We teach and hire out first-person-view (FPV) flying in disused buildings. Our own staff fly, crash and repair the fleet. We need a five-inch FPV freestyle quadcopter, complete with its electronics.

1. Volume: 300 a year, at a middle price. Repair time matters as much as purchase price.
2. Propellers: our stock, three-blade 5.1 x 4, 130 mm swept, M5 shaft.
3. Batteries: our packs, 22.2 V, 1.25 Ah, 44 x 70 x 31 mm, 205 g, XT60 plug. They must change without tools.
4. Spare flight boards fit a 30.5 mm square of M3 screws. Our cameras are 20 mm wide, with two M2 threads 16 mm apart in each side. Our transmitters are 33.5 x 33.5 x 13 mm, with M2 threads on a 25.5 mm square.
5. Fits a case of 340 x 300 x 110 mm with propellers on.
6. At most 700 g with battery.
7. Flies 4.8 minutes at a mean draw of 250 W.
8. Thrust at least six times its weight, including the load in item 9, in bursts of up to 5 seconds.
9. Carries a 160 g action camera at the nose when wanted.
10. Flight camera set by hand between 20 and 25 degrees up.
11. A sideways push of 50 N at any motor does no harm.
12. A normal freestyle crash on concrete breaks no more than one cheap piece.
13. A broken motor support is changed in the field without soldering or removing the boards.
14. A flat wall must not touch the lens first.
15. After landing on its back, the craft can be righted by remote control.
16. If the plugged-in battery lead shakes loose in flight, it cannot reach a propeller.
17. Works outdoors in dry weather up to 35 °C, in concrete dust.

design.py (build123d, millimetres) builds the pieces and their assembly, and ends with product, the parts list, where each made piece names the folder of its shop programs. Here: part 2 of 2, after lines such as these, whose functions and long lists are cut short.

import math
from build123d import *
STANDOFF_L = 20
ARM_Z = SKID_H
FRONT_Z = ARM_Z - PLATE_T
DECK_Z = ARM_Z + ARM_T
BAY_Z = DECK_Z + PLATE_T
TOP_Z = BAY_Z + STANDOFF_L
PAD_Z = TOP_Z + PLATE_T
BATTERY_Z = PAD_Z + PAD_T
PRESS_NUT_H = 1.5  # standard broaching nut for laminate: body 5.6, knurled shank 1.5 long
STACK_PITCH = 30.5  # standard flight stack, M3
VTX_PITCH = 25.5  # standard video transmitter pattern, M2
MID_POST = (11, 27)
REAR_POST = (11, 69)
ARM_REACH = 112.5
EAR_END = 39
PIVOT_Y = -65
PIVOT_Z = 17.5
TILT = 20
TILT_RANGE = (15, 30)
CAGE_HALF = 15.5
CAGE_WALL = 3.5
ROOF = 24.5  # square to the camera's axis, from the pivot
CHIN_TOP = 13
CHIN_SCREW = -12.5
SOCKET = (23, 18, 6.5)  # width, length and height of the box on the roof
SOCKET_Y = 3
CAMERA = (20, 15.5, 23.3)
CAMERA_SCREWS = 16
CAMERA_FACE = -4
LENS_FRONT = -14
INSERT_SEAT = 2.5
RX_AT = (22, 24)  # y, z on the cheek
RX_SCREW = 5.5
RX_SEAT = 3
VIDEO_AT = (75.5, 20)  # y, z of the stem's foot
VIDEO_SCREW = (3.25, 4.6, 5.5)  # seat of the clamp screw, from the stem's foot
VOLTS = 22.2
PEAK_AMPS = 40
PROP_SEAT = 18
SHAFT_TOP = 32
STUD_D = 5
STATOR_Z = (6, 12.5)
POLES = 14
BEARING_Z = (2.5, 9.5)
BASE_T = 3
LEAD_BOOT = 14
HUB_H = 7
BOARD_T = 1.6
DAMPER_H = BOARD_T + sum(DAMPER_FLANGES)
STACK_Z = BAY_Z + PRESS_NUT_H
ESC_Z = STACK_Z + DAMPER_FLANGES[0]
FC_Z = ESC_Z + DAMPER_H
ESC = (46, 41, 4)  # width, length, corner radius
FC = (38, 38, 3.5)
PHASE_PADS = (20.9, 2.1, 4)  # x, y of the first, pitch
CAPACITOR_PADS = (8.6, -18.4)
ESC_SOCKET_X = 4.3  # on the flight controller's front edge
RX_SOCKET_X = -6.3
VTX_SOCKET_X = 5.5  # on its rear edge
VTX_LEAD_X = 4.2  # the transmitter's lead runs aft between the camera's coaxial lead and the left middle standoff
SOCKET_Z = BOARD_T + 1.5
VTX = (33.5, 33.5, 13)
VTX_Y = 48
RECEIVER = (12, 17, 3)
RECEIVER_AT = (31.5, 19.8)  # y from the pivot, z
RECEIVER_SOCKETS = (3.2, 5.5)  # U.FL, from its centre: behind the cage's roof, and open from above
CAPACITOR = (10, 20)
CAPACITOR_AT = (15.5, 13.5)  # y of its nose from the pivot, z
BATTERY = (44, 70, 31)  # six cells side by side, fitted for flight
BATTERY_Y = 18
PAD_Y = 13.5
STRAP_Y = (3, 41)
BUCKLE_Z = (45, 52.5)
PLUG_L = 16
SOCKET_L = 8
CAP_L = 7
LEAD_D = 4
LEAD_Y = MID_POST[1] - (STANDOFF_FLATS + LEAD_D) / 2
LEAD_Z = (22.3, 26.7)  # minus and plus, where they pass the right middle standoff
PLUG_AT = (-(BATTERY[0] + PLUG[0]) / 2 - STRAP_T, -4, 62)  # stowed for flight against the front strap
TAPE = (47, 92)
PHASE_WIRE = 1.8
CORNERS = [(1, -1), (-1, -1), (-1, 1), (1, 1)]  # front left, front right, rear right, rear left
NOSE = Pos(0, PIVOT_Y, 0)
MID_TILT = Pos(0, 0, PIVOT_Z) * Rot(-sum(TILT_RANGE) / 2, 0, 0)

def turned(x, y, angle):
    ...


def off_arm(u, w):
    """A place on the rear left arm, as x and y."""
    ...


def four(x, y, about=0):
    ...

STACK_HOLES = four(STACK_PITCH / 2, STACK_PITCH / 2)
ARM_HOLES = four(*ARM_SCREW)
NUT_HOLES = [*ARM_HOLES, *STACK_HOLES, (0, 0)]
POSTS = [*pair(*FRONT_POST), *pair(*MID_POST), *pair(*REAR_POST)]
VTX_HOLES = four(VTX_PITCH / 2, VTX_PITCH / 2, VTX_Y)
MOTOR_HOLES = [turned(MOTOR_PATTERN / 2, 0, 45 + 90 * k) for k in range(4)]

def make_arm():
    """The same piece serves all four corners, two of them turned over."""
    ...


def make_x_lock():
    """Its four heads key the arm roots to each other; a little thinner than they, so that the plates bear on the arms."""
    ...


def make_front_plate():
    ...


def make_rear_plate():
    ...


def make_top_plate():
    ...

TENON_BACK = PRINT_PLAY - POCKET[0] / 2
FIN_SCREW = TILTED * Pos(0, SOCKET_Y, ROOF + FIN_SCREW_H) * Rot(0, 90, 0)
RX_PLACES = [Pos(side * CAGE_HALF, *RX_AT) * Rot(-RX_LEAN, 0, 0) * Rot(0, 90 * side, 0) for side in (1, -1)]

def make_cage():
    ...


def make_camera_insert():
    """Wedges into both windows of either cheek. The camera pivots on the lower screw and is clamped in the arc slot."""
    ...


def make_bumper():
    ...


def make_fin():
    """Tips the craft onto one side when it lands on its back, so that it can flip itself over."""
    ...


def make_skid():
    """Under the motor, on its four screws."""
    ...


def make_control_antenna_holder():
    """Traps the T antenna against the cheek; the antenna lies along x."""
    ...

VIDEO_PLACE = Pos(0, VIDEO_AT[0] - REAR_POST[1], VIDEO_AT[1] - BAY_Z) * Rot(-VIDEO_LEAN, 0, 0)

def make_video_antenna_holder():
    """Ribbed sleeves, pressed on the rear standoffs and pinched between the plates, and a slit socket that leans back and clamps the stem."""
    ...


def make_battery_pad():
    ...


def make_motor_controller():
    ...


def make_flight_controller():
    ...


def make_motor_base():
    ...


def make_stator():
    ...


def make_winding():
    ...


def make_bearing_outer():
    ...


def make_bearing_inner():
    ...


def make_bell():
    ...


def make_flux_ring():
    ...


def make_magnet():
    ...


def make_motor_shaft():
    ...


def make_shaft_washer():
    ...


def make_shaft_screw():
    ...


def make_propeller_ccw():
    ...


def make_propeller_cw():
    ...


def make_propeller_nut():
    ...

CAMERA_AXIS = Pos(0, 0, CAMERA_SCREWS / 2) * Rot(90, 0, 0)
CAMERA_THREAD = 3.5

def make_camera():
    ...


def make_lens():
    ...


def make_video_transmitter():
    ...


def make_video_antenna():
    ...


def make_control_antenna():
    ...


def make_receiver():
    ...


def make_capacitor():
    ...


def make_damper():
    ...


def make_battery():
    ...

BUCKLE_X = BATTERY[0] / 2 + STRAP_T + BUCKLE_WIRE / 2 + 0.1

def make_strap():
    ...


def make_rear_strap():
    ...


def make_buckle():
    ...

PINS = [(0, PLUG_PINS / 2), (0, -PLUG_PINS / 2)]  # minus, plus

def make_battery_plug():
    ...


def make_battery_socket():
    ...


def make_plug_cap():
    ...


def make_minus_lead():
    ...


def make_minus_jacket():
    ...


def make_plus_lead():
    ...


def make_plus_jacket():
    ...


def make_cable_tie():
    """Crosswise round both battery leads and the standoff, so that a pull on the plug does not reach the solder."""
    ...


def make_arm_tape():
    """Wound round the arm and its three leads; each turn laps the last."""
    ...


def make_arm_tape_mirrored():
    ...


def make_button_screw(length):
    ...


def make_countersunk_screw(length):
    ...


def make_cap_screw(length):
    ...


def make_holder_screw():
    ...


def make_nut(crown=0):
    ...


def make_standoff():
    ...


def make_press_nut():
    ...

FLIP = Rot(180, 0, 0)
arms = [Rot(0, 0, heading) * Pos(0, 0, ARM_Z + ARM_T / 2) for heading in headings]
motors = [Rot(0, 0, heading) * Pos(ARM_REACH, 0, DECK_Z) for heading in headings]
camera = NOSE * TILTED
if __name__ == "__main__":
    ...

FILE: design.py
    cheeks = [camera * Pos(side * (CAMERA[0] / 2 + INSERT_SEAT), 0, z) * Rot(0, 90 * side, 0) for side in (1, -1) for z in (0, CAMERA_SCREWS)]
    plug = Pos(*PLUG_AT) * Rot(90, 0, 0)

    arm, standoff, skid, holder, insert = make_arm(), make_standoff(), make_skid(), make_control_antenna_holder(), make_camera_insert()
    base, stator, winding, bell, flux_ring, magnet = make_motor_base(), make_stator(), make_winding(), make_bell(), make_flux_ring(), make_magnet()
    outer, inner, shaft, washer, shaft_screw = make_bearing_outer(), make_bearing_inner(), make_motor_shaft(), make_shaft_washer(), make_shaft_screw()
    ccw, cw, propeller_nut = make_propeller_ccw(), make_propeller_cw(), make_propeller_nut()
    antenna, damper, buckle, cap, tape, other_tape = make_control_antenna(), make_damper(), make_buckle(), make_plug_cap(), make_arm_tape(), make_arm_tape_mirrored()
    m3x8, m3x12, m3x14, m3x30 = (make_button_screw(length) for length in (8, 12, 14, 30))
    sunk, m2x5, holder_screw, nut, lock_nut, press_nut = make_countersunk_screw(8), make_cap_screw(5), make_holder_screw(), make_nut(), make_nut(1.6), make_press_nut()

    assembly = Compound(children=[
        Pos(0, 0, FRONT_Z) * make_front_plate(),  # Front plate-1
        *[place * Rot(180 * (a != b), 0, 0) * arm for place, (a, b) in zip(arms, CORNERS)],  # Arm
        Pos(0, 0, ARM_Z) * make_x_lock(),  # X lock-1
        Pos(0, 0, DECK_Z) * make_rear_plate(),  # Rear plate-1
        *[Pos(x, y, BAY_Z) * press_nut for x, y in NUT_HOLES],  # Press nut
        *[Pos(x, y, FRONT_Z) * FLIP * m3x14 for x, y in [*ARM_HOLES, (0, 0)]],  # Arm screw, thread lock
        *[Pos(x, y, FRONT_Z) * FLIP * m3x30 for x, y in STACK_HOLES],  # Stack screw, thread lock
        *[Pos(x, y, BAY_Z) * Rot(0, 0, 30 * (y < 0)) * standoff for x, y in POSTS],  # Standoff
        *[Pos(x, y, FRONT_Z) * FLIP * m3x14 for x, y in POSTS[:2]],  # Cage screw, thread lock
        *[Pos(x, y, DECK_Z) * FLIP * m3x8 for x, y in POSTS[2:]],  # Standoff screw, thread lock
        Pos(0, 0, TOP_Z) * make_top_plate(),  # Top plate-1
        *[Pos(x, y, PAD_Z - 0.04) * sunk for x, y in POSTS],  # Top screw, thread lock
        NOSE * make_cage(),  # Cage-1
        NOSE * make_bumper(),  # Chin bumper-1
        NOSE * Pos(0, CHIN_SCREW, 0.04) * FLIP * make_countersunk_screw(12),  # Chin screw, thread lock-1
        NOSE * Pos(0, CHIN_SCREW, CHIN_TOP - 4) * nut,  # Cage nut-1
        camera * Pos(0, SOCKET_Y, ROOF + SOCKET[2]) * make_fin(),  # Fin-1
        NOSE * FIN_SCREW * Pos(0, 0, SOCKET[0] / 2) * make_button_screw(25),  # Fin screw, thread lock-1
        NOSE * FIN_SCREW * Pos(0, 0, TENON_BACK) * Rot(0, 0, 90) * FLIP * nut,  # Cage nut-2
        *[NOSE * MID_TILT * Rot(0, 0, turn) * Plane.YZ.offset(CAMERA[0] / 2).location * insert for turn in (0, 180)],  # Camera insert
        camera * make_camera(),  # Camera-1
        camera * CAMERA_AXIS * Pos(0, 0, -LENS_FRONT) * make_lens(),  # Lens-1
        *[place * m2x5 for place in cheeks],  # Camera screw, thread lock
        *[NOSE * place * antenna for place in RX_PLACES],  # Control antenna
        *[NOSE * place * holder for place in RX_PLACES],  # Control antenna holder
        *[NOSE * place * Pos(0, RX_SCREW, RX_SEAT) * holder_screw for place in RX_PLACES],  # Holder screw
        Pos(0, REAR_POST[1], BAY_Z) * VIDEO_PLACE * Pos(*VIDEO_SCREW) * Rot(0, 90, 0) * holder_screw,  # Holder screw-3
        NOSE * Pos(0, *RECEIVER_AT) * make_receiver(),  # Receiver-1
        NOSE * Pos(0, *CAPACITOR_AT) * Rot(-90, 0, 0) * make_capacitor(),  # Capacitor-1
        *[Pos(x, y, STACK_Z + k * DAMPER_H) * damper for k in (0, 1) for x, y in STACK_HOLES],  # Damper
        Pos(0, 0, ESC_Z) * make_motor_controller(),  # Motor controller-1
        Pos(0, 0, FC_Z) * make_flight_controller(),  # Flight controller-1
        *[Pos(x, y, STACK_Z + 2 * DAMPER_H) * lock_nut for x, y in STACK_HOLES],  # Stack nut
        Pos(0, VTX_Y, BAY_Z) * make_video_transmitter(),  # Video transmitter-1
        *[Pos(x, y, DECK_Z) * FLIP * m2x5 for x, y in VTX_HOLES],  # Transmitter screw, thread lock
        Pos(0, REAR_POST[1], BAY_Z) * make_video_antenna_holder(),  # Video antenna holder-1
        Pos(0, REAR_POST[1], BAY_Z) * VIDEO_PLACE * make_video_antenna(),  # Video antenna-1
        *[place * Pos(0, 0, -DECK_Z) * skid for place in motors],  # Skid
        *[place * Pos(u, w, 2 - DECK_Z) * FLIP * m3x12 for place in motors for u, w in MOTOR_HOLES],  # Motor screw, thread lock
        *[place * base for place in motors],  # Motor base
        *[place * stator for place in motors],  # Motor stator
        *[place * winding for place in motors],  # Motor winding
        *[place * Pos(0, 0, z) * outer for place in motors for z in BEARING_Z],  # Bearing outer ring
        *[place * Pos(0, 0, z) * inner for place in motors for z in BEARING_Z],  # Bearing inner ring
        *[place * bell for place in motors],  # Motor bell
        *[place * flux_ring for place in motors],  # Flux ring
        *[place * Rot(0, 0, 360 * k / POLES) * magnet for place in motors for k in range(POLES)],  # Rotor magnet
        *[place * shaft for place in motors],  # Motor shaft
        *[place * washer for place in motors],  # Shaft washer
        *[place * shaft_screw for place in motors],  # Shaft screw, thread lock
        *[place * Pos(0, 0, PROP_SEAT) * ccw for place in motors[::2]],  # Propeller CCW
        *[place * Pos(0, 0, PROP_SEAT) * cw for place in motors[1::2]],  # Propeller CW
        *[place * Pos(0, 0, PROP_SEAT + HUB_H) * propeller_nut for place in motors],  # Propeller nut
        *[place * tape for place in arms[1::2]],  # Arm tape
        *[place * other_tape for place in arms[::2]],  # Arm tape mirrored
        Pos(0, PAD_Y, PAD_Z) * make_battery_pad(),  # Battery pad-1
        Pos(0, BATTERY_Y, BATTERY_Z) * make_battery(),  # Battery-1
        Pos(0, STRAP_Y[0], 0) * make_strap(),  # Strap-1
        Pos(0, STRAP_Y[1], 0) * make_rear_strap(),  # Rear strap-1
        *[Pos(BUCKLE_X, y, sum(BUCKLE_Z) / 2) * buckle for y in STRAP_Y],  # Buckle
        plug * make_battery_plug(),  # Battery plug-1
        plug * make_battery_socket(),  # Battery socket-1
        plug * Pos(0, 0, -PLUG_L) * Rot(0, 180, 0) * cap,  # Plug cap-1
        plug * Pos(0, 0, SOCKET_L) * cap,  # Socket cap-1
        make_minus_lead(),  # Minus lead-1
        make_minus_jacket(),  # Minus jacket-1
        make_plus_lead(),  # Plus lead-1
        make_plus_jacket(),  # Plus jacket-1
        Pos(-MID_POST[0], LEAD_Y, sum(LEAD_Z) / 2) * Rot(0, -45, 0) * make_cable_tie(),  # Cable tie-1
    ])

    CARBON = {"material": "carbon fibre laminate", "finish": "#1c1d1e plastic"}
    PRINTED = {"material": "PA12", "finish": "#202122 plastic"}
    MOTOR = f"brushless outrunner motor 2306.5, 1750 KV, {VOLTS} V {PEAK_AMPS} A, sensorless, shaft 5"
    VIDEO = "digital FPV camera 20 wide, on coaxial lead"
    STRAP = "hook-and-loop battery strap 20 x 250 with buckle"
    STRAPS = ["Strap-1", "Rear strap-1"]
    ROTORS = ["front left rotor", "front right rotor", "rear right rotor", "rear left rotor"]
    PROPELLERS = ["Propeller CCW-1", "Propeller CW-1", "Propeller CCW-2", "Propeller CW-2"]

    def copies(name, first, last):
        return [f"{name}-{k}" for k in range(first, last + 1)]

    def thread(d, pitch, start, end, male=False):
        return {"male": male, "d": d, "pitch": pitch, "from": list(start), "to": list(end)}

    def point(place, *at):
        return [round(v, 2) for v in (place * Pos(*at)).position]

    def way(place, *along):
        return [round(v, 3) for v in (place * Pos(*along)).position - place.position]

    def stator_parts(k):
        return [f"Motor base-{k}", f"Motor stator-{k}", f"Motor winding-{k}", *copies("Bearing outer ring", 2 * k - 1, 2 * k)]

    def rotor_parts(k):
        return [f"Motor bell-{k}", f"Flux ring-{k}", f"Motor shaft-{k}", f"Shaft washer-{k}", f"Shaft screw, thread lock-{k}",
                *copies("Bearing inner ring", 2 * k - 1, 2 * k), *copies("Rotor magnet", POLES * (k - 1) + 1, POLES * k)]

    def lead(d, finish, *stations, body="frame"):
        return {"d": d, "finish": finish, "through": [[body if k == 0 else "frame", list(at), list(along)] for k, (at, along) in enumerate(stations)]}

    def phase_lead(a, b, k):
        """From the motor's boot along the arm, inside the press nut, onto the controller's pad."""
        w, lying = (k - 1) * (PHASE_WIRE + 0.05), DECK_Z + PHASE_WIRE / 2 + 0.05
        pad_x, pad_y, pad_z = PHASE_PADS[0], PHASE_PADS[1] + k * PHASE_PADS[2], ESC_Z + BOARD_T + PHASE_WIRE / 2
        inward = (*off_arm(-1, 0), 0)
        stations = [((*off_arm(ARM_REACH - LEAD_BOOT, w), lying), inward), ((*off_arm(TAPE[1], w), lying), inward), ((*off_arm(TAPE[0], w), lying), inward),
                    ((*off_arm(EAR_END - 2, w - 1.5), BAY_Z + 3.5), (*off_arm(-1, -0.35), 0.5)), ((pad_x, pad_y, pad_z), (-1, -0.5, 0))]
        return lead(PHASE_WIRE, "black rubber", *[[(a * x, b * y, z) for x, y, z in station] for station in stations])

    def harness(colours, *stations):
        """Cores side by side, at the 1 mm pitch of their keyed plugs."""
        return [lead(0.7, f"{colour} rubber", *[((x + k - (len(colours) - 1) / 2, y, z), along) for (x, y, z), along in stations]) for k, colour in enumerate(colours)]

    def u_turn(start, end, out):
        """Stations along the half circle that leaves start in the direction out."""
        centre, radius = (Vector(start) + Vector(end)) / 2, (Vector(start) - Vector(end)) / 2
        ahead_by = Vector(out) * radius.length
        return [[[round(v, 2) for v in vector] for vector in (centre + radius * c + ahead_by * s, (ahead_by * c - radius * s).normalized())] for k in range(5) for c, s in [turned(1, 0, 45 * k)]]

    def antenna_lead(side):
        """In through the cheek with its plug, and aft over the receiver to its socket."""
        x, y, z = side * RECEIVER_SOCKETS[0], PIVOT_Y + RX_AT[0], RX_AT[1]
        return lead(1.1, "black rubber", ((side * (CAGE_HALF - CAGE_WALL + 1), y, z), (-side, 0, 0)), ((x + side * 5, y, z), (-side, 0, 0)), ((x, y + 5, z), (0, 1, 0)),
                    ((x, receiver_y + RECEIVER_SOCKETS[1] - 1.2, z), (0, 1, 0)))

    plug_x, plug_z, socket_end, battery_front = PLUG_AT[0], PLUG_AT[2], PLUG_AT[1] - SOCKET_L - CAP_L, BATTERY_Y - BATTERY[1] / 2
    receiver_y, receiver_top = PIVOT_Y + RECEIVER_AT[0], RECEIVER_AT[1] + RECEIVER[2]
    esc_top, fc_socket = ESC_Z + BOARD_T, FC_Z + SOCKET_Z
    aft, ahead = (0, 1, 0), (0, -1, 0)

    # Rails
    #   22.2 V (25.2 full), 8 A in hover, 160 A in a burst: battery, XT60, two 12 AWG leads, motor controller; the capacitor lies across it
    #   10 V 0.1 A and 3.3 V 0.1 A: regulators on the motor controller, for its gate drivers and processors
    #   9 V 2 A: converter on the flight controller, six-way lead to the video transmitter, which feeds the camera through the coaxial lead
    #   5 V 2 A: converter on the flight controller, four-way lead to the receiver; 3.3 V from it for processor, gyro and barometer
    # Each motor: one bridge of the motor controller, three 20 AWG leads, 40 A peak. Its position is read from back-EMF, and the bridge brakes it.
    # The eight-way lead carries the battery's volts, the current signal and four DShot lines between the boards.
    # The motor controller lies in the airstream between the plates. At 160 A it loses about 50 W, which would take its transistors to 150 C of their 175
    # in the 28 s that empty the pack. The pack is charged off the craft; in flight the flight controller watches its volts.
    # Stop: the radio's arming switch or a lost link shuts all bridges; pulling the XT60 isolates the craft.
    cables = [
        *[phase_lead(a, b, k) for a, b in CORNERS for k in range(3)],
        *[lead(LEAD_D, finish, *u_turn((plug_x, socket_end, plug_z + z), (plug_x + 25, socket_end, plug_z + z - 4), ahead), ((plug_x + 25, battery_front, plug_z + z - 4), aft))
          for finish, (_, z) in zip(("black rubber", "#7a1410 rubber"), PINS)],
        *[lead(1.2, finish, ((side * 2.5, PIVOT_Y + CAPACITOR_AT[0] + CAPACITOR[1], CAPACITOR_AT[1]), (side * 0.4, 1, 0.6)), ((side * 6.5, -24.5, 18.5), (side * 0.6, 1, 0.9)),
               ((side * CAPACITOR_PADS[0], CAPACITOR_PADS[1], esc_top + 0.6), (side * 0.2, 1, -0.2)))
          for side, finish in ((1, "red rubber"), (-1, "black rubber"))],
        *harness(["red", "black", "white", "black", "green", "blue", "orange", "yellow"],
                 *u_turn((0, -ESC[1] / 2, ESC_Z + SOCKET_Z), (ESC_SOCKET_X, -ESC[1] / 2, fc_socket), ahead), ((ESC_SOCKET_X, -FC[1] / 2, fc_socket), aft)),
        *harness(["yellow", "brown", "grey", "white", "black", "red"], ((VTX_SOCKET_X, FC[1] / 2, fc_socket), aft), ((VTX_LEAD_X, 24.5, 29), aft), ((VTX_LEAD_X, VTX_Y - VTX[1] / 2, BAY_Z + 11), (0, 1, -1))),
        *harness(["red", "black", "white", "yellow"], ((0, receiver_y - 1, receiver_top), (0, 0.6, 1)), ((-1, receiver_y + 5, receiver_top + 3.6), (-0.4, 1, 0.15)), ((RX_SOCKET_X, -FC[1] / 2 - 3, fc_socket), aft),
                 ((RX_SOCKET_X, -FC[1] / 2, fc_socket), aft)),
        # The camera's coaxial lead bows over the stack, which gives it slack for the tilt
        lead(2, "black rubber", (point(camera, 0, CAMERA_FACE + CAMERA[1], 15.5), way(camera, 0, 1, 0.2)), ((0, -33, 29.5), (0, 1, 0.15)), ((0, -17, 30.6), aft), ((6, 1, 30.6), aft), ((0, 20, 30.6), aft),
             ((0, VTX_Y - VTX[1] / 2, BAY_Z + 11.5), (0, 1, -0.8)), body="camera"),
        antenna_lead(1),
        antenna_lead(-1),
        lead(1.1, "black rubber", ((0, *VIDEO_AT), way(VIDEO_PLACE, 0, 0, -1)), ((0, 70.5, BAY_Z + 2.5), ahead), ((0, VTX_Y + VTX[1] / 2, BAY_Z + 3), ahead)),
    ]

    below, above = {"from": [0, 0, -1], "travel": 35}, {"from": [0, 0, 1], "travel": 35}
    forward = way(camera, 0, -45, 0)

    def sideways(side, travel=30):
        return {"from": [side, 0, 0], "travel": travel}

    product = {
        "name": "5-inch FPV freestyle quadcopter",
        "yearly": 300,
        "pieces": {
            "Arm": {"folder": "arm", **CARBON},
            "Front plate": {"folder": "front_plate", **CARBON},
            "Rear plate": {"folder": "rear_plate", **CARBON},
            "Top plate": {"folder": "top_plate", **CARBON},
            "X lock": {"folder": "x_lock", "material": "aluminium 7075-T6", "finish": "red anodised"},
            "Cage": {"folder": "cage", "material": "PA12", "finish": "#242526 plastic"},
            "Chin bumper": {"folder": "bumper", **PRINTED},
            "Fin": {"folder": "fin", **PRINTED},
            "Camera insert": {"folder": "camera_insert", "material": "TPU", "finish": "black rubber"},
            "Skid": {"folder": "skid", **PRINTED},
            "Control antenna holder": {"folder": "control_antenna_holder", **PRINTED},
            "Video antenna holder": {"folder": "video_antenna_holder", **PRINTED},
            "Battery pad": {"folder": "battery_pad", "material": "rubber EPDM", "finish": "black rubber"},
            "Motor controller": {"folder": "motor_controller", "material": "FR4", "finish": "black plastic"},
            "Flight controller": {"folder": "flight_controller", "material": "FR4", "finish": "black plastic"},
            "Press nut": {"bought": "knurled broaching nut M3 for laminate, hole 4.2", "material": "steel", "finish": "blackened steel", "grams": 0.3,
                          "threads": [thread(3, 0.5, (0, 0, -PRESS_NUT_H), (0, 0, PRESS_NUT_H))]},
            "Standoff": {"bought": "hexagon standoff M3 x 20, female-female, 5.5 across flats", "material": "aluminium 7075", "finish": "black anodised", "grams": 1.1,
                         "threads": [thread(3, 0.5, (0, 0, end), (0, 0, STANDOFF_L / 2)) for end in (0, STANDOFF_L)]},
            "Arm screw, thread lock": {"bought": "ISO7380 M3x14", "finish": "blackened steel"},
            "Stack screw, thread lock": {"bought": "ISO7380 M3x30", "finish": "blackened steel"},
            "Cage screw, thread lock": {"bought": "ISO7380 M3x14", "finish": "blackened steel"},
            "Standoff screw, thread lock": {"bought": "ISO7380 M3x8", "finish": "blackened steel"},
            "Motor screw, thread lock": {"bought": "ISO7380 M3x12", "finish": "blackened steel"},
            "Fin screw, thread lock": {"bought": "ISO7380 M3x25", "finish": "blackened steel"},
            "Top screw, thread lock": {"bought": "ISO10642 M3x8", "finish": "blackened steel"},
            "Chin screw, thread lock": {"bought": "ISO10642 M3x12"},
            "Camera screw, thread lock": {"bought": "ISO4762 M2x5", "finish": "blackened steel"},
            "Transmitter screw, thread lock": {"bought": "ISO4762 M2x5", "finish": "blackened steel"},
            "Holder screw": {"bought": "TAPPING 2.2x9.5", "finish": "blackened steel"},
            "Cage nut": {"bought": "ISO4032 M3"},
            "Stack nut": {"bought": "ISO10511 M3"},
            "Damper": {"bought": "silicone damping grommet M3 for a 4 hole", "material": "silicone", "finish": "#c9a21a rubber", "grams": 0.13},
            "Motor base": {"bought": MOTOR, "material": "aluminium 7075", "finish": "black anodised", "grams": 3,
                           "threads": [thread(3, 0.5, (u, w, 0), (u, w, BASE_T)) for u, w in MOTOR_HOLES]},
            "Motor stator": {"bought": MOTOR, "material": "electrical steel", "finish": "#26352a paint", "grams": 9.6},
            "Motor winding": {"bought": MOTOR, "material": "copper", "finish": "#4a2616 paint", "grams": 4.4},
            "Bearing outer ring": {"bought": MOTOR, "material": "bearing steel", "finish": "steel", "grams": 0.5},
            "Bearing inner ring": {"bought": MOTOR, "material": "bearing steel", "finish": "steel", "grams": 0.2},
            "Motor bell": {"bought": MOTOR, "material": "aluminium 7075", "finish": "black anodised", "grams": 2.6},
            "Flux ring": {"bought": MOTOR, "material": "steel", "finish": "blackened steel", "grams": 6.1},
            "Rotor magnet": {"bought": MOTOR, "material": "NdFeB N52H", "finish": "nickel", "grams": 0.19},
            "Motor shaft": {"bought": MOTOR, "material": "titanium", "finish": "steel", "grams": 1.7,
                            "threads": [thread(STUD_D, 0.8, (0, 0, PROP_SEAT), (0, 0, SHAFT_TOP), True), thread(2.5, 0.45, (0, 0, BEARING_Z[0]), (0, 0, 9))]},
            "Shaft washer": {"bought": MOTOR, "material": "brass", "finish": "brass", "grams": 0.1},
            "Shaft screw, thread lock": {"bought": MOTOR, "material": "steel", "finish": "blackened steel", "grams": 0.4, "threads": [thread(2.5, 0.45, (0, 0, 2), (0, 0, 7), True)]},
            "Propeller CCW": {"bought": "three-blade propeller 5.1 x 4, anticlockwise", "material": "PC", "finish": "clear", "grams": 3.8},
            "Propeller CW": {"bought": "three-blade propeller 5.1 x 4, clockwise", "material": "PC", "finish": "clear", "grams": 3.8},
            "Propeller nut": {"bought": "flanged nylon-insert lock nut M5", "material": "aluminium 7075", "finish": "dark grey anodised", "grams": 0.6,
                              "threads": [thread(STUD_D, 0.8, (0, 0, 0), (0, 0, 6))]},
            "Camera": {"bought": VIDEO, "material": "magnesium alloy", "finish": "#2c2d30 paint", "grams": 14,
                       "threads": [thread(2, 0.4, (side * CAMERA[0] / 2, 0, z), (side * (CAMERA[0] / 2 - CAMERA_THREAD), 0, z)) for side in (1, -1) for z in (0, CAMERA_SCREWS)]},
            "Lens": {"bought": VIDEO, "material": "glass", "finish": "#07080c plastic", "grams": 1},
            "Video transmitter": {"bought": "digital video transmitter 5.8 GHz, 9 V 8 W", "material": "aluminium", "finish": "dark grey anodised", "grams": 17,
                                  "threads": [thread(2, 0.4, (x, y, 0), (x, y, 4.5)) for x, y in four(VTX_PITCH / 2, VTX_PITCH / 2)]},
            "Video antenna": {"bought": "stubby 5.8 GHz antenna on coaxial lead", "material": "ABS", "finish": "#202122 plastic", "grams": 2.5},
            "Control antenna": {"bought": "2.4 GHz T antenna on coaxial lead", "material": "TPU", "finish": "black plastic", "grams": 0.8},
            "Receiver": {"bought": "2.4 GHz diversity radio receiver in sleeve, 5 V 0.5 W", "material": "FR4", "finish": "black plastic", "grams": 1.5},
            "Capacitor": {"bought": "low-ESR electrolytic capacitor 680 uF 35 V, 10 x 20", "material": "aluminium", "finish": "#2a2118 plastic", "grams": 2.6},
            "Arm tape": {"bought": "fleece wiring tape 19 wide", "material": "fabric", "finish": "#222322 fabric", "grams": 0.4},
            "Arm tape mirrored": {"bought": "fleece wiring tape 19 wide", "material": "fabric", "finish": "#222322 fabric", "grams": 0.4},
            "Battery": {"bought": "lithium polymer battery 6S 22.2 V 1.25 Ah 130C", "material": "lithium polymer", "finish": "#18191b plastic", "grams": 205},
            "Strap": {"bought": STRAP, "material": "fabric", "finish": "#252526 fabric", "grams": 4},
            "Rear strap": {"bought": STRAP, "material": "fabric", "finish": "#252526 fabric", "grams": 4},
            "Buckle": {"bought": STRAP, "material": "stainless steel 304", "finish": "steel", "grams": 1.5},
            "Minus lead": {"bought": "silicone wire 12 AWG, black", "material": "copper", "finish": "steel", "grams": 3.4},
            "Minus jacket": {"bought": "silicone wire 12 AWG, black", "material": "silicone", "finish": "black rubber", "grams": 0.9},
            "Plus lead": {"bought": "silicone wire 12 AWG, red", "material": "copper", "finish": "steel", "grams": 3.4},
            "Plus jacket": {"bought": "silicone wire 12 AWG, red", "material": "silicone", "finish": "#7a1410 rubber", "grams": 0.9},
            "Cable tie": {"bought": "cable tie 2.5 x 100, black", "material": "PA6", "finish": "black plastic", "grams": 0.2, "flexible": True},
            "Battery plug": {"bought": "XT60 plug with cap, male, 60 A", "material": "PA6", "finish": "#e8961e plastic", "grams": 3.4},
            "Battery socket": {"bought": "XT60 socket with cap, female, 60 A", "material": "PA6", "finish": "#e8961e plastic", "grams": 3.4},
            "Plug cap": {"bought": "XT60 plug with cap, male, 60 A", "material": "PA6", "finish": "#303133 plastic", "grams": 0.6},
            "Socket cap": {"bought": "XT60 socket with cap, female, 60 A", "material": "PA6", "finish": "#303133 plastic", "grams": 0.6},
        },
        "bodies": {
            "frame": ["Front plate-1"],
            **{name: [*rotor_parts(k), PROPELLERS[k - 1], f"Propeller nut-{k}"] for k, name in enumerate(ROTORS, 1)},
            "camera": ["Camera-1", "Lens-1", *copies("Camera screw, thread lock", 1, 4)],
        },
        "joins": [
            *[[name, "Rear plate-1", "press"] for name in copies("Press nut", 1, len(NUT_HOLES))],
            ["Receiver-1", "Cage-1", "glue"],  # double-sided foam tape
            ["Capacitor-1", "Cage-1", "glue"],
            ["Video antenna-1", "Video antenna holder-1", "clamp"],
            *[["Video antenna holder-1", name, "press"] for name in copies("Standoff", 5, 6)],
            ["Battery pad-1", "Top plate-1", "glue"],
            *[[name, f"Arm-{k}", "glue"] for k, name in enumerate(("Arm tape mirrored-1", "Arm tape-1", "Arm tape mirrored-2", "Arm tape-2"), 1)],
            *[[name, held, "tie"] for name in STRAPS for held in ("Top plate-1", "Battery-1")],  # closed by hook and loop
            ["Rear strap-1", "Minus jacket-1", "tie"],  # the plus lead's bight lies inside this one's
            *[["Cable tie-1", held, "tie"] for held in ("Standoff-4", "Minus jacket-1", "Plus jacket-1")],
            ["Battery socket-1", "Battery plug-1", "press"],  # held by its sprung pins, and pulled by hand
            *[[name, end, "solder"] for name in ("Minus lead-1", "Plus lead-1") for end in ("Motor controller-1", "Plug cap-1")],  # at the plug, in the pins' cups under the cap
        ],
        "joints": [
            *[{"name": name, "type": "hinge", "on": "frame", "moves": name, "at": point(place, 0, 0, sum(STATOR_Z) / 2), "axis": [0, 0, a * -b]}
              for name, place, (a, b) in zip(ROTORS, motors, CORNERS)],
            {"name": "camera tilt", "type": "hinge", "on": "frame", "moves": "camera", "at": [0, PIVOT_Y, PIVOT_Z], "axis": [-1, 0, 0],
             "range": [angle - TILT for angle in TILT_RANGE], "holds_by": ["Camera screw, thread lock-2", "Camera insert-1"]},
        ],
        "stops": [{"joint": "camera tilt", "at": angle - TILT, "between": ["Camera screw, thread lock-2", "Camera insert-1"]} for angle in TILT_RANGE],
        # 1750 KV gives 5.5 mN m an ampere: 15 A lasting, 40 A peak; 30,000 rpm with the propeller on
        "drives": [{"joint": name, "by": [f"Motor stator-{k}", f"Motor bell-{k}"], "rated": 0.08, "peak": 0.22, "speed": 180000} for k, name in enumerate(ROTORS, 1)],
        # An action camera's mount, still to be worked out, is to take the fin's place in the socket
        "tools": [{"on": "Cage-1", "at": point(camera, 0, SOCKET_Y, ROOF + SOCKET[2]), "payload_kg": 0.16}],
        "balances": True,
        "cables": cables,
        "order": [
            # The frame is built on the rear plate, lying on its standoffs; the front plate goes on last, over arms and cage foot alike
            {"put": ["Rear plate-1"]},
            {"put": copies("Press nut", 1, len(NUT_HOLES)), **above},
            {"put": copies("Standoff", 3, 6), **above},
            {"put": copies("Standoff screw, thread lock", 1, 4), **below},
            {"put": ["Video transmitter-1"], **above},
            {"put": copies("Transmitter screw, thread lock", 1, 4), **below},
            {"group": "nose", "steps": [
                {"put": ["Cage-1"]},
                {"put": ["Cage nut-1"], "path": [[0, 0, 6], [0, -20, 0]]},
                {"put": ["Capacitor-1"], "from": [0, 1, 0], "travel": 30},
                {"put": ["Camera insert-1"], "path": [[-6, 0, 0], way(camera, 0, 0, 0.4), forward]},
                {"put": ["Camera insert-2"], "path": [[6, 0, 0], way(camera, 0, 0, 0.4), forward]},
                {"put": ["Camera-1", "Lens-1"], "path": [forward]},
                *[step for k, side in ((1, 1), (2, -1)) for step in (
                    {"put": copies("Camera screw, thread lock", 2 * k - 1, 2 * k), **sideways(side)},
                    {"put": [f"Control antenna-{k}"], **sideways(side)},
                    {"put": [f"Control antenna holder-{k}"], **sideways(side)},
                    {"put": [f"Holder screw-{k}"], **sideways(side)})],
                {"put": ["Receiver-1"], "path": [[0, 0, 1], [0, 30, 0]]},
                {"put": ["Fin-1"], "from": way(camera, 0, 0, 1), "travel": 20},
                {"put": ["Cage nut-2"], **sideways(-1)},
                {"put": ["Fin screw, thread lock-1"], **sideways(1)}]},
            {"put": ["@nose"], "from": [0, -1, 0], "travel": 70},
            {"put": copies("Standoff", 1, 2), **above},
            *[{"put": [name], **below} for name in (*copies("Arm", 1, 4), "X lock-1", "Front plate-1")],
            {"put": [*copies("Arm screw, thread lock", 1, 5), *copies("Stack screw, thread lock", 1, 4), *copies("Cage screw, thread lock", 1, 2)], **below},
            {"put": ["Chin bumper-1"], **below},
            {"put": ["Chin screw, thread lock-1"], **below},
            *[{"put": [*stator_parts(k), *rotor_parts(k)], **above} for k in range(1, 5)],

            {"put": copies("Skid", 1, 4), **below},
            {"put": copies("Motor screw, thread lock", 1, 16), **below},
            {"group": "motor controller", "steps": [
                {"put": ["Motor controller-1"]},
                {"put": copies("Damper", 1, 4), **above},
                {"put": ["Plus lead-1", "Plus jacket-1"], **above},
                {"put": ["Minus lead-1", "Minus jacket-1"], "from": [0, 1, 0], "travel": 25},
                {"put": ["Battery plug-1", "Plug cap-1"], "from": [0, -1, 0], "travel": 15}]},
            {"put": ["@motor controller"], **above},  # with the eight-way lead plugged in: once it is down, the receiver stands before its socket
            {"put": ["Cable tie-1"], "in_place": "tied"},
            {"group": "flight controller", "steps": [{"put": ["Flight controller-1"]}, {"put": copies("Damper", 5, 8), **above}]},
            {"put": ["@flight controller"], **above},
            {"put": copies("Stack nut", 1, 4), **above},
            {"put": [*copies("Arm tape", 1, 2), *copies("Arm tape mirrored", 1, 2)], "in_place": "wound"},
            {"put": ["Video antenna holder-1"], **above},
            {"put": ["Video antenna-1"], "from": way(VIDEO_PLACE, 0, 0, 1), "travel": 25},
            {"put": ["Holder screw-3"], **sideways(1, 15)},
            {"put": ["Top plate-1"], "path": [[0, 0, 1], [0, -1, 3], [0, 0, 10], [0, 20, 40]]},
            {"put": copies("Top screw, thread lock", 1, 6), **above},
            {"put": ["Battery pad-1"], **above},
            {"put": PROPELLERS, **above},
            {"put": copies("Propeller nut", 1, 4), **above},
            {"put": ["Battery-1"], **above},
            {"put": copies("Buckle", 1, 2), **sideways(1)},
            {"put": STRAPS, "in_place": "threaded"},
            {"put": ["Battery socket-1", "Socket cap-1"], "from": [0, -1, 0], "travel": 12},
        ],
        "show": [
            {"move": {"camera tilt": TILT_RANGE[1] - TILT}, "seconds": 1},
            {"move": {name: 720 for name in ROTORS}, "seconds": 1.5},
            {"move": {name: 4320 for name in ROTORS}, "seconds": 3, "steady": True},
            {"move": {"camera tilt": 0, **{name: 5040 for name in ROTORS}}, "seconds": 1},
        ],
        "spec": {"grams": 647, "volts": VOLTS, "watts": 250, "run_hours": 0.08, "use": "outdoor",
                 "mates": [["Rear plate-1", f"holes {STACK_PITCH}"]]},
    }
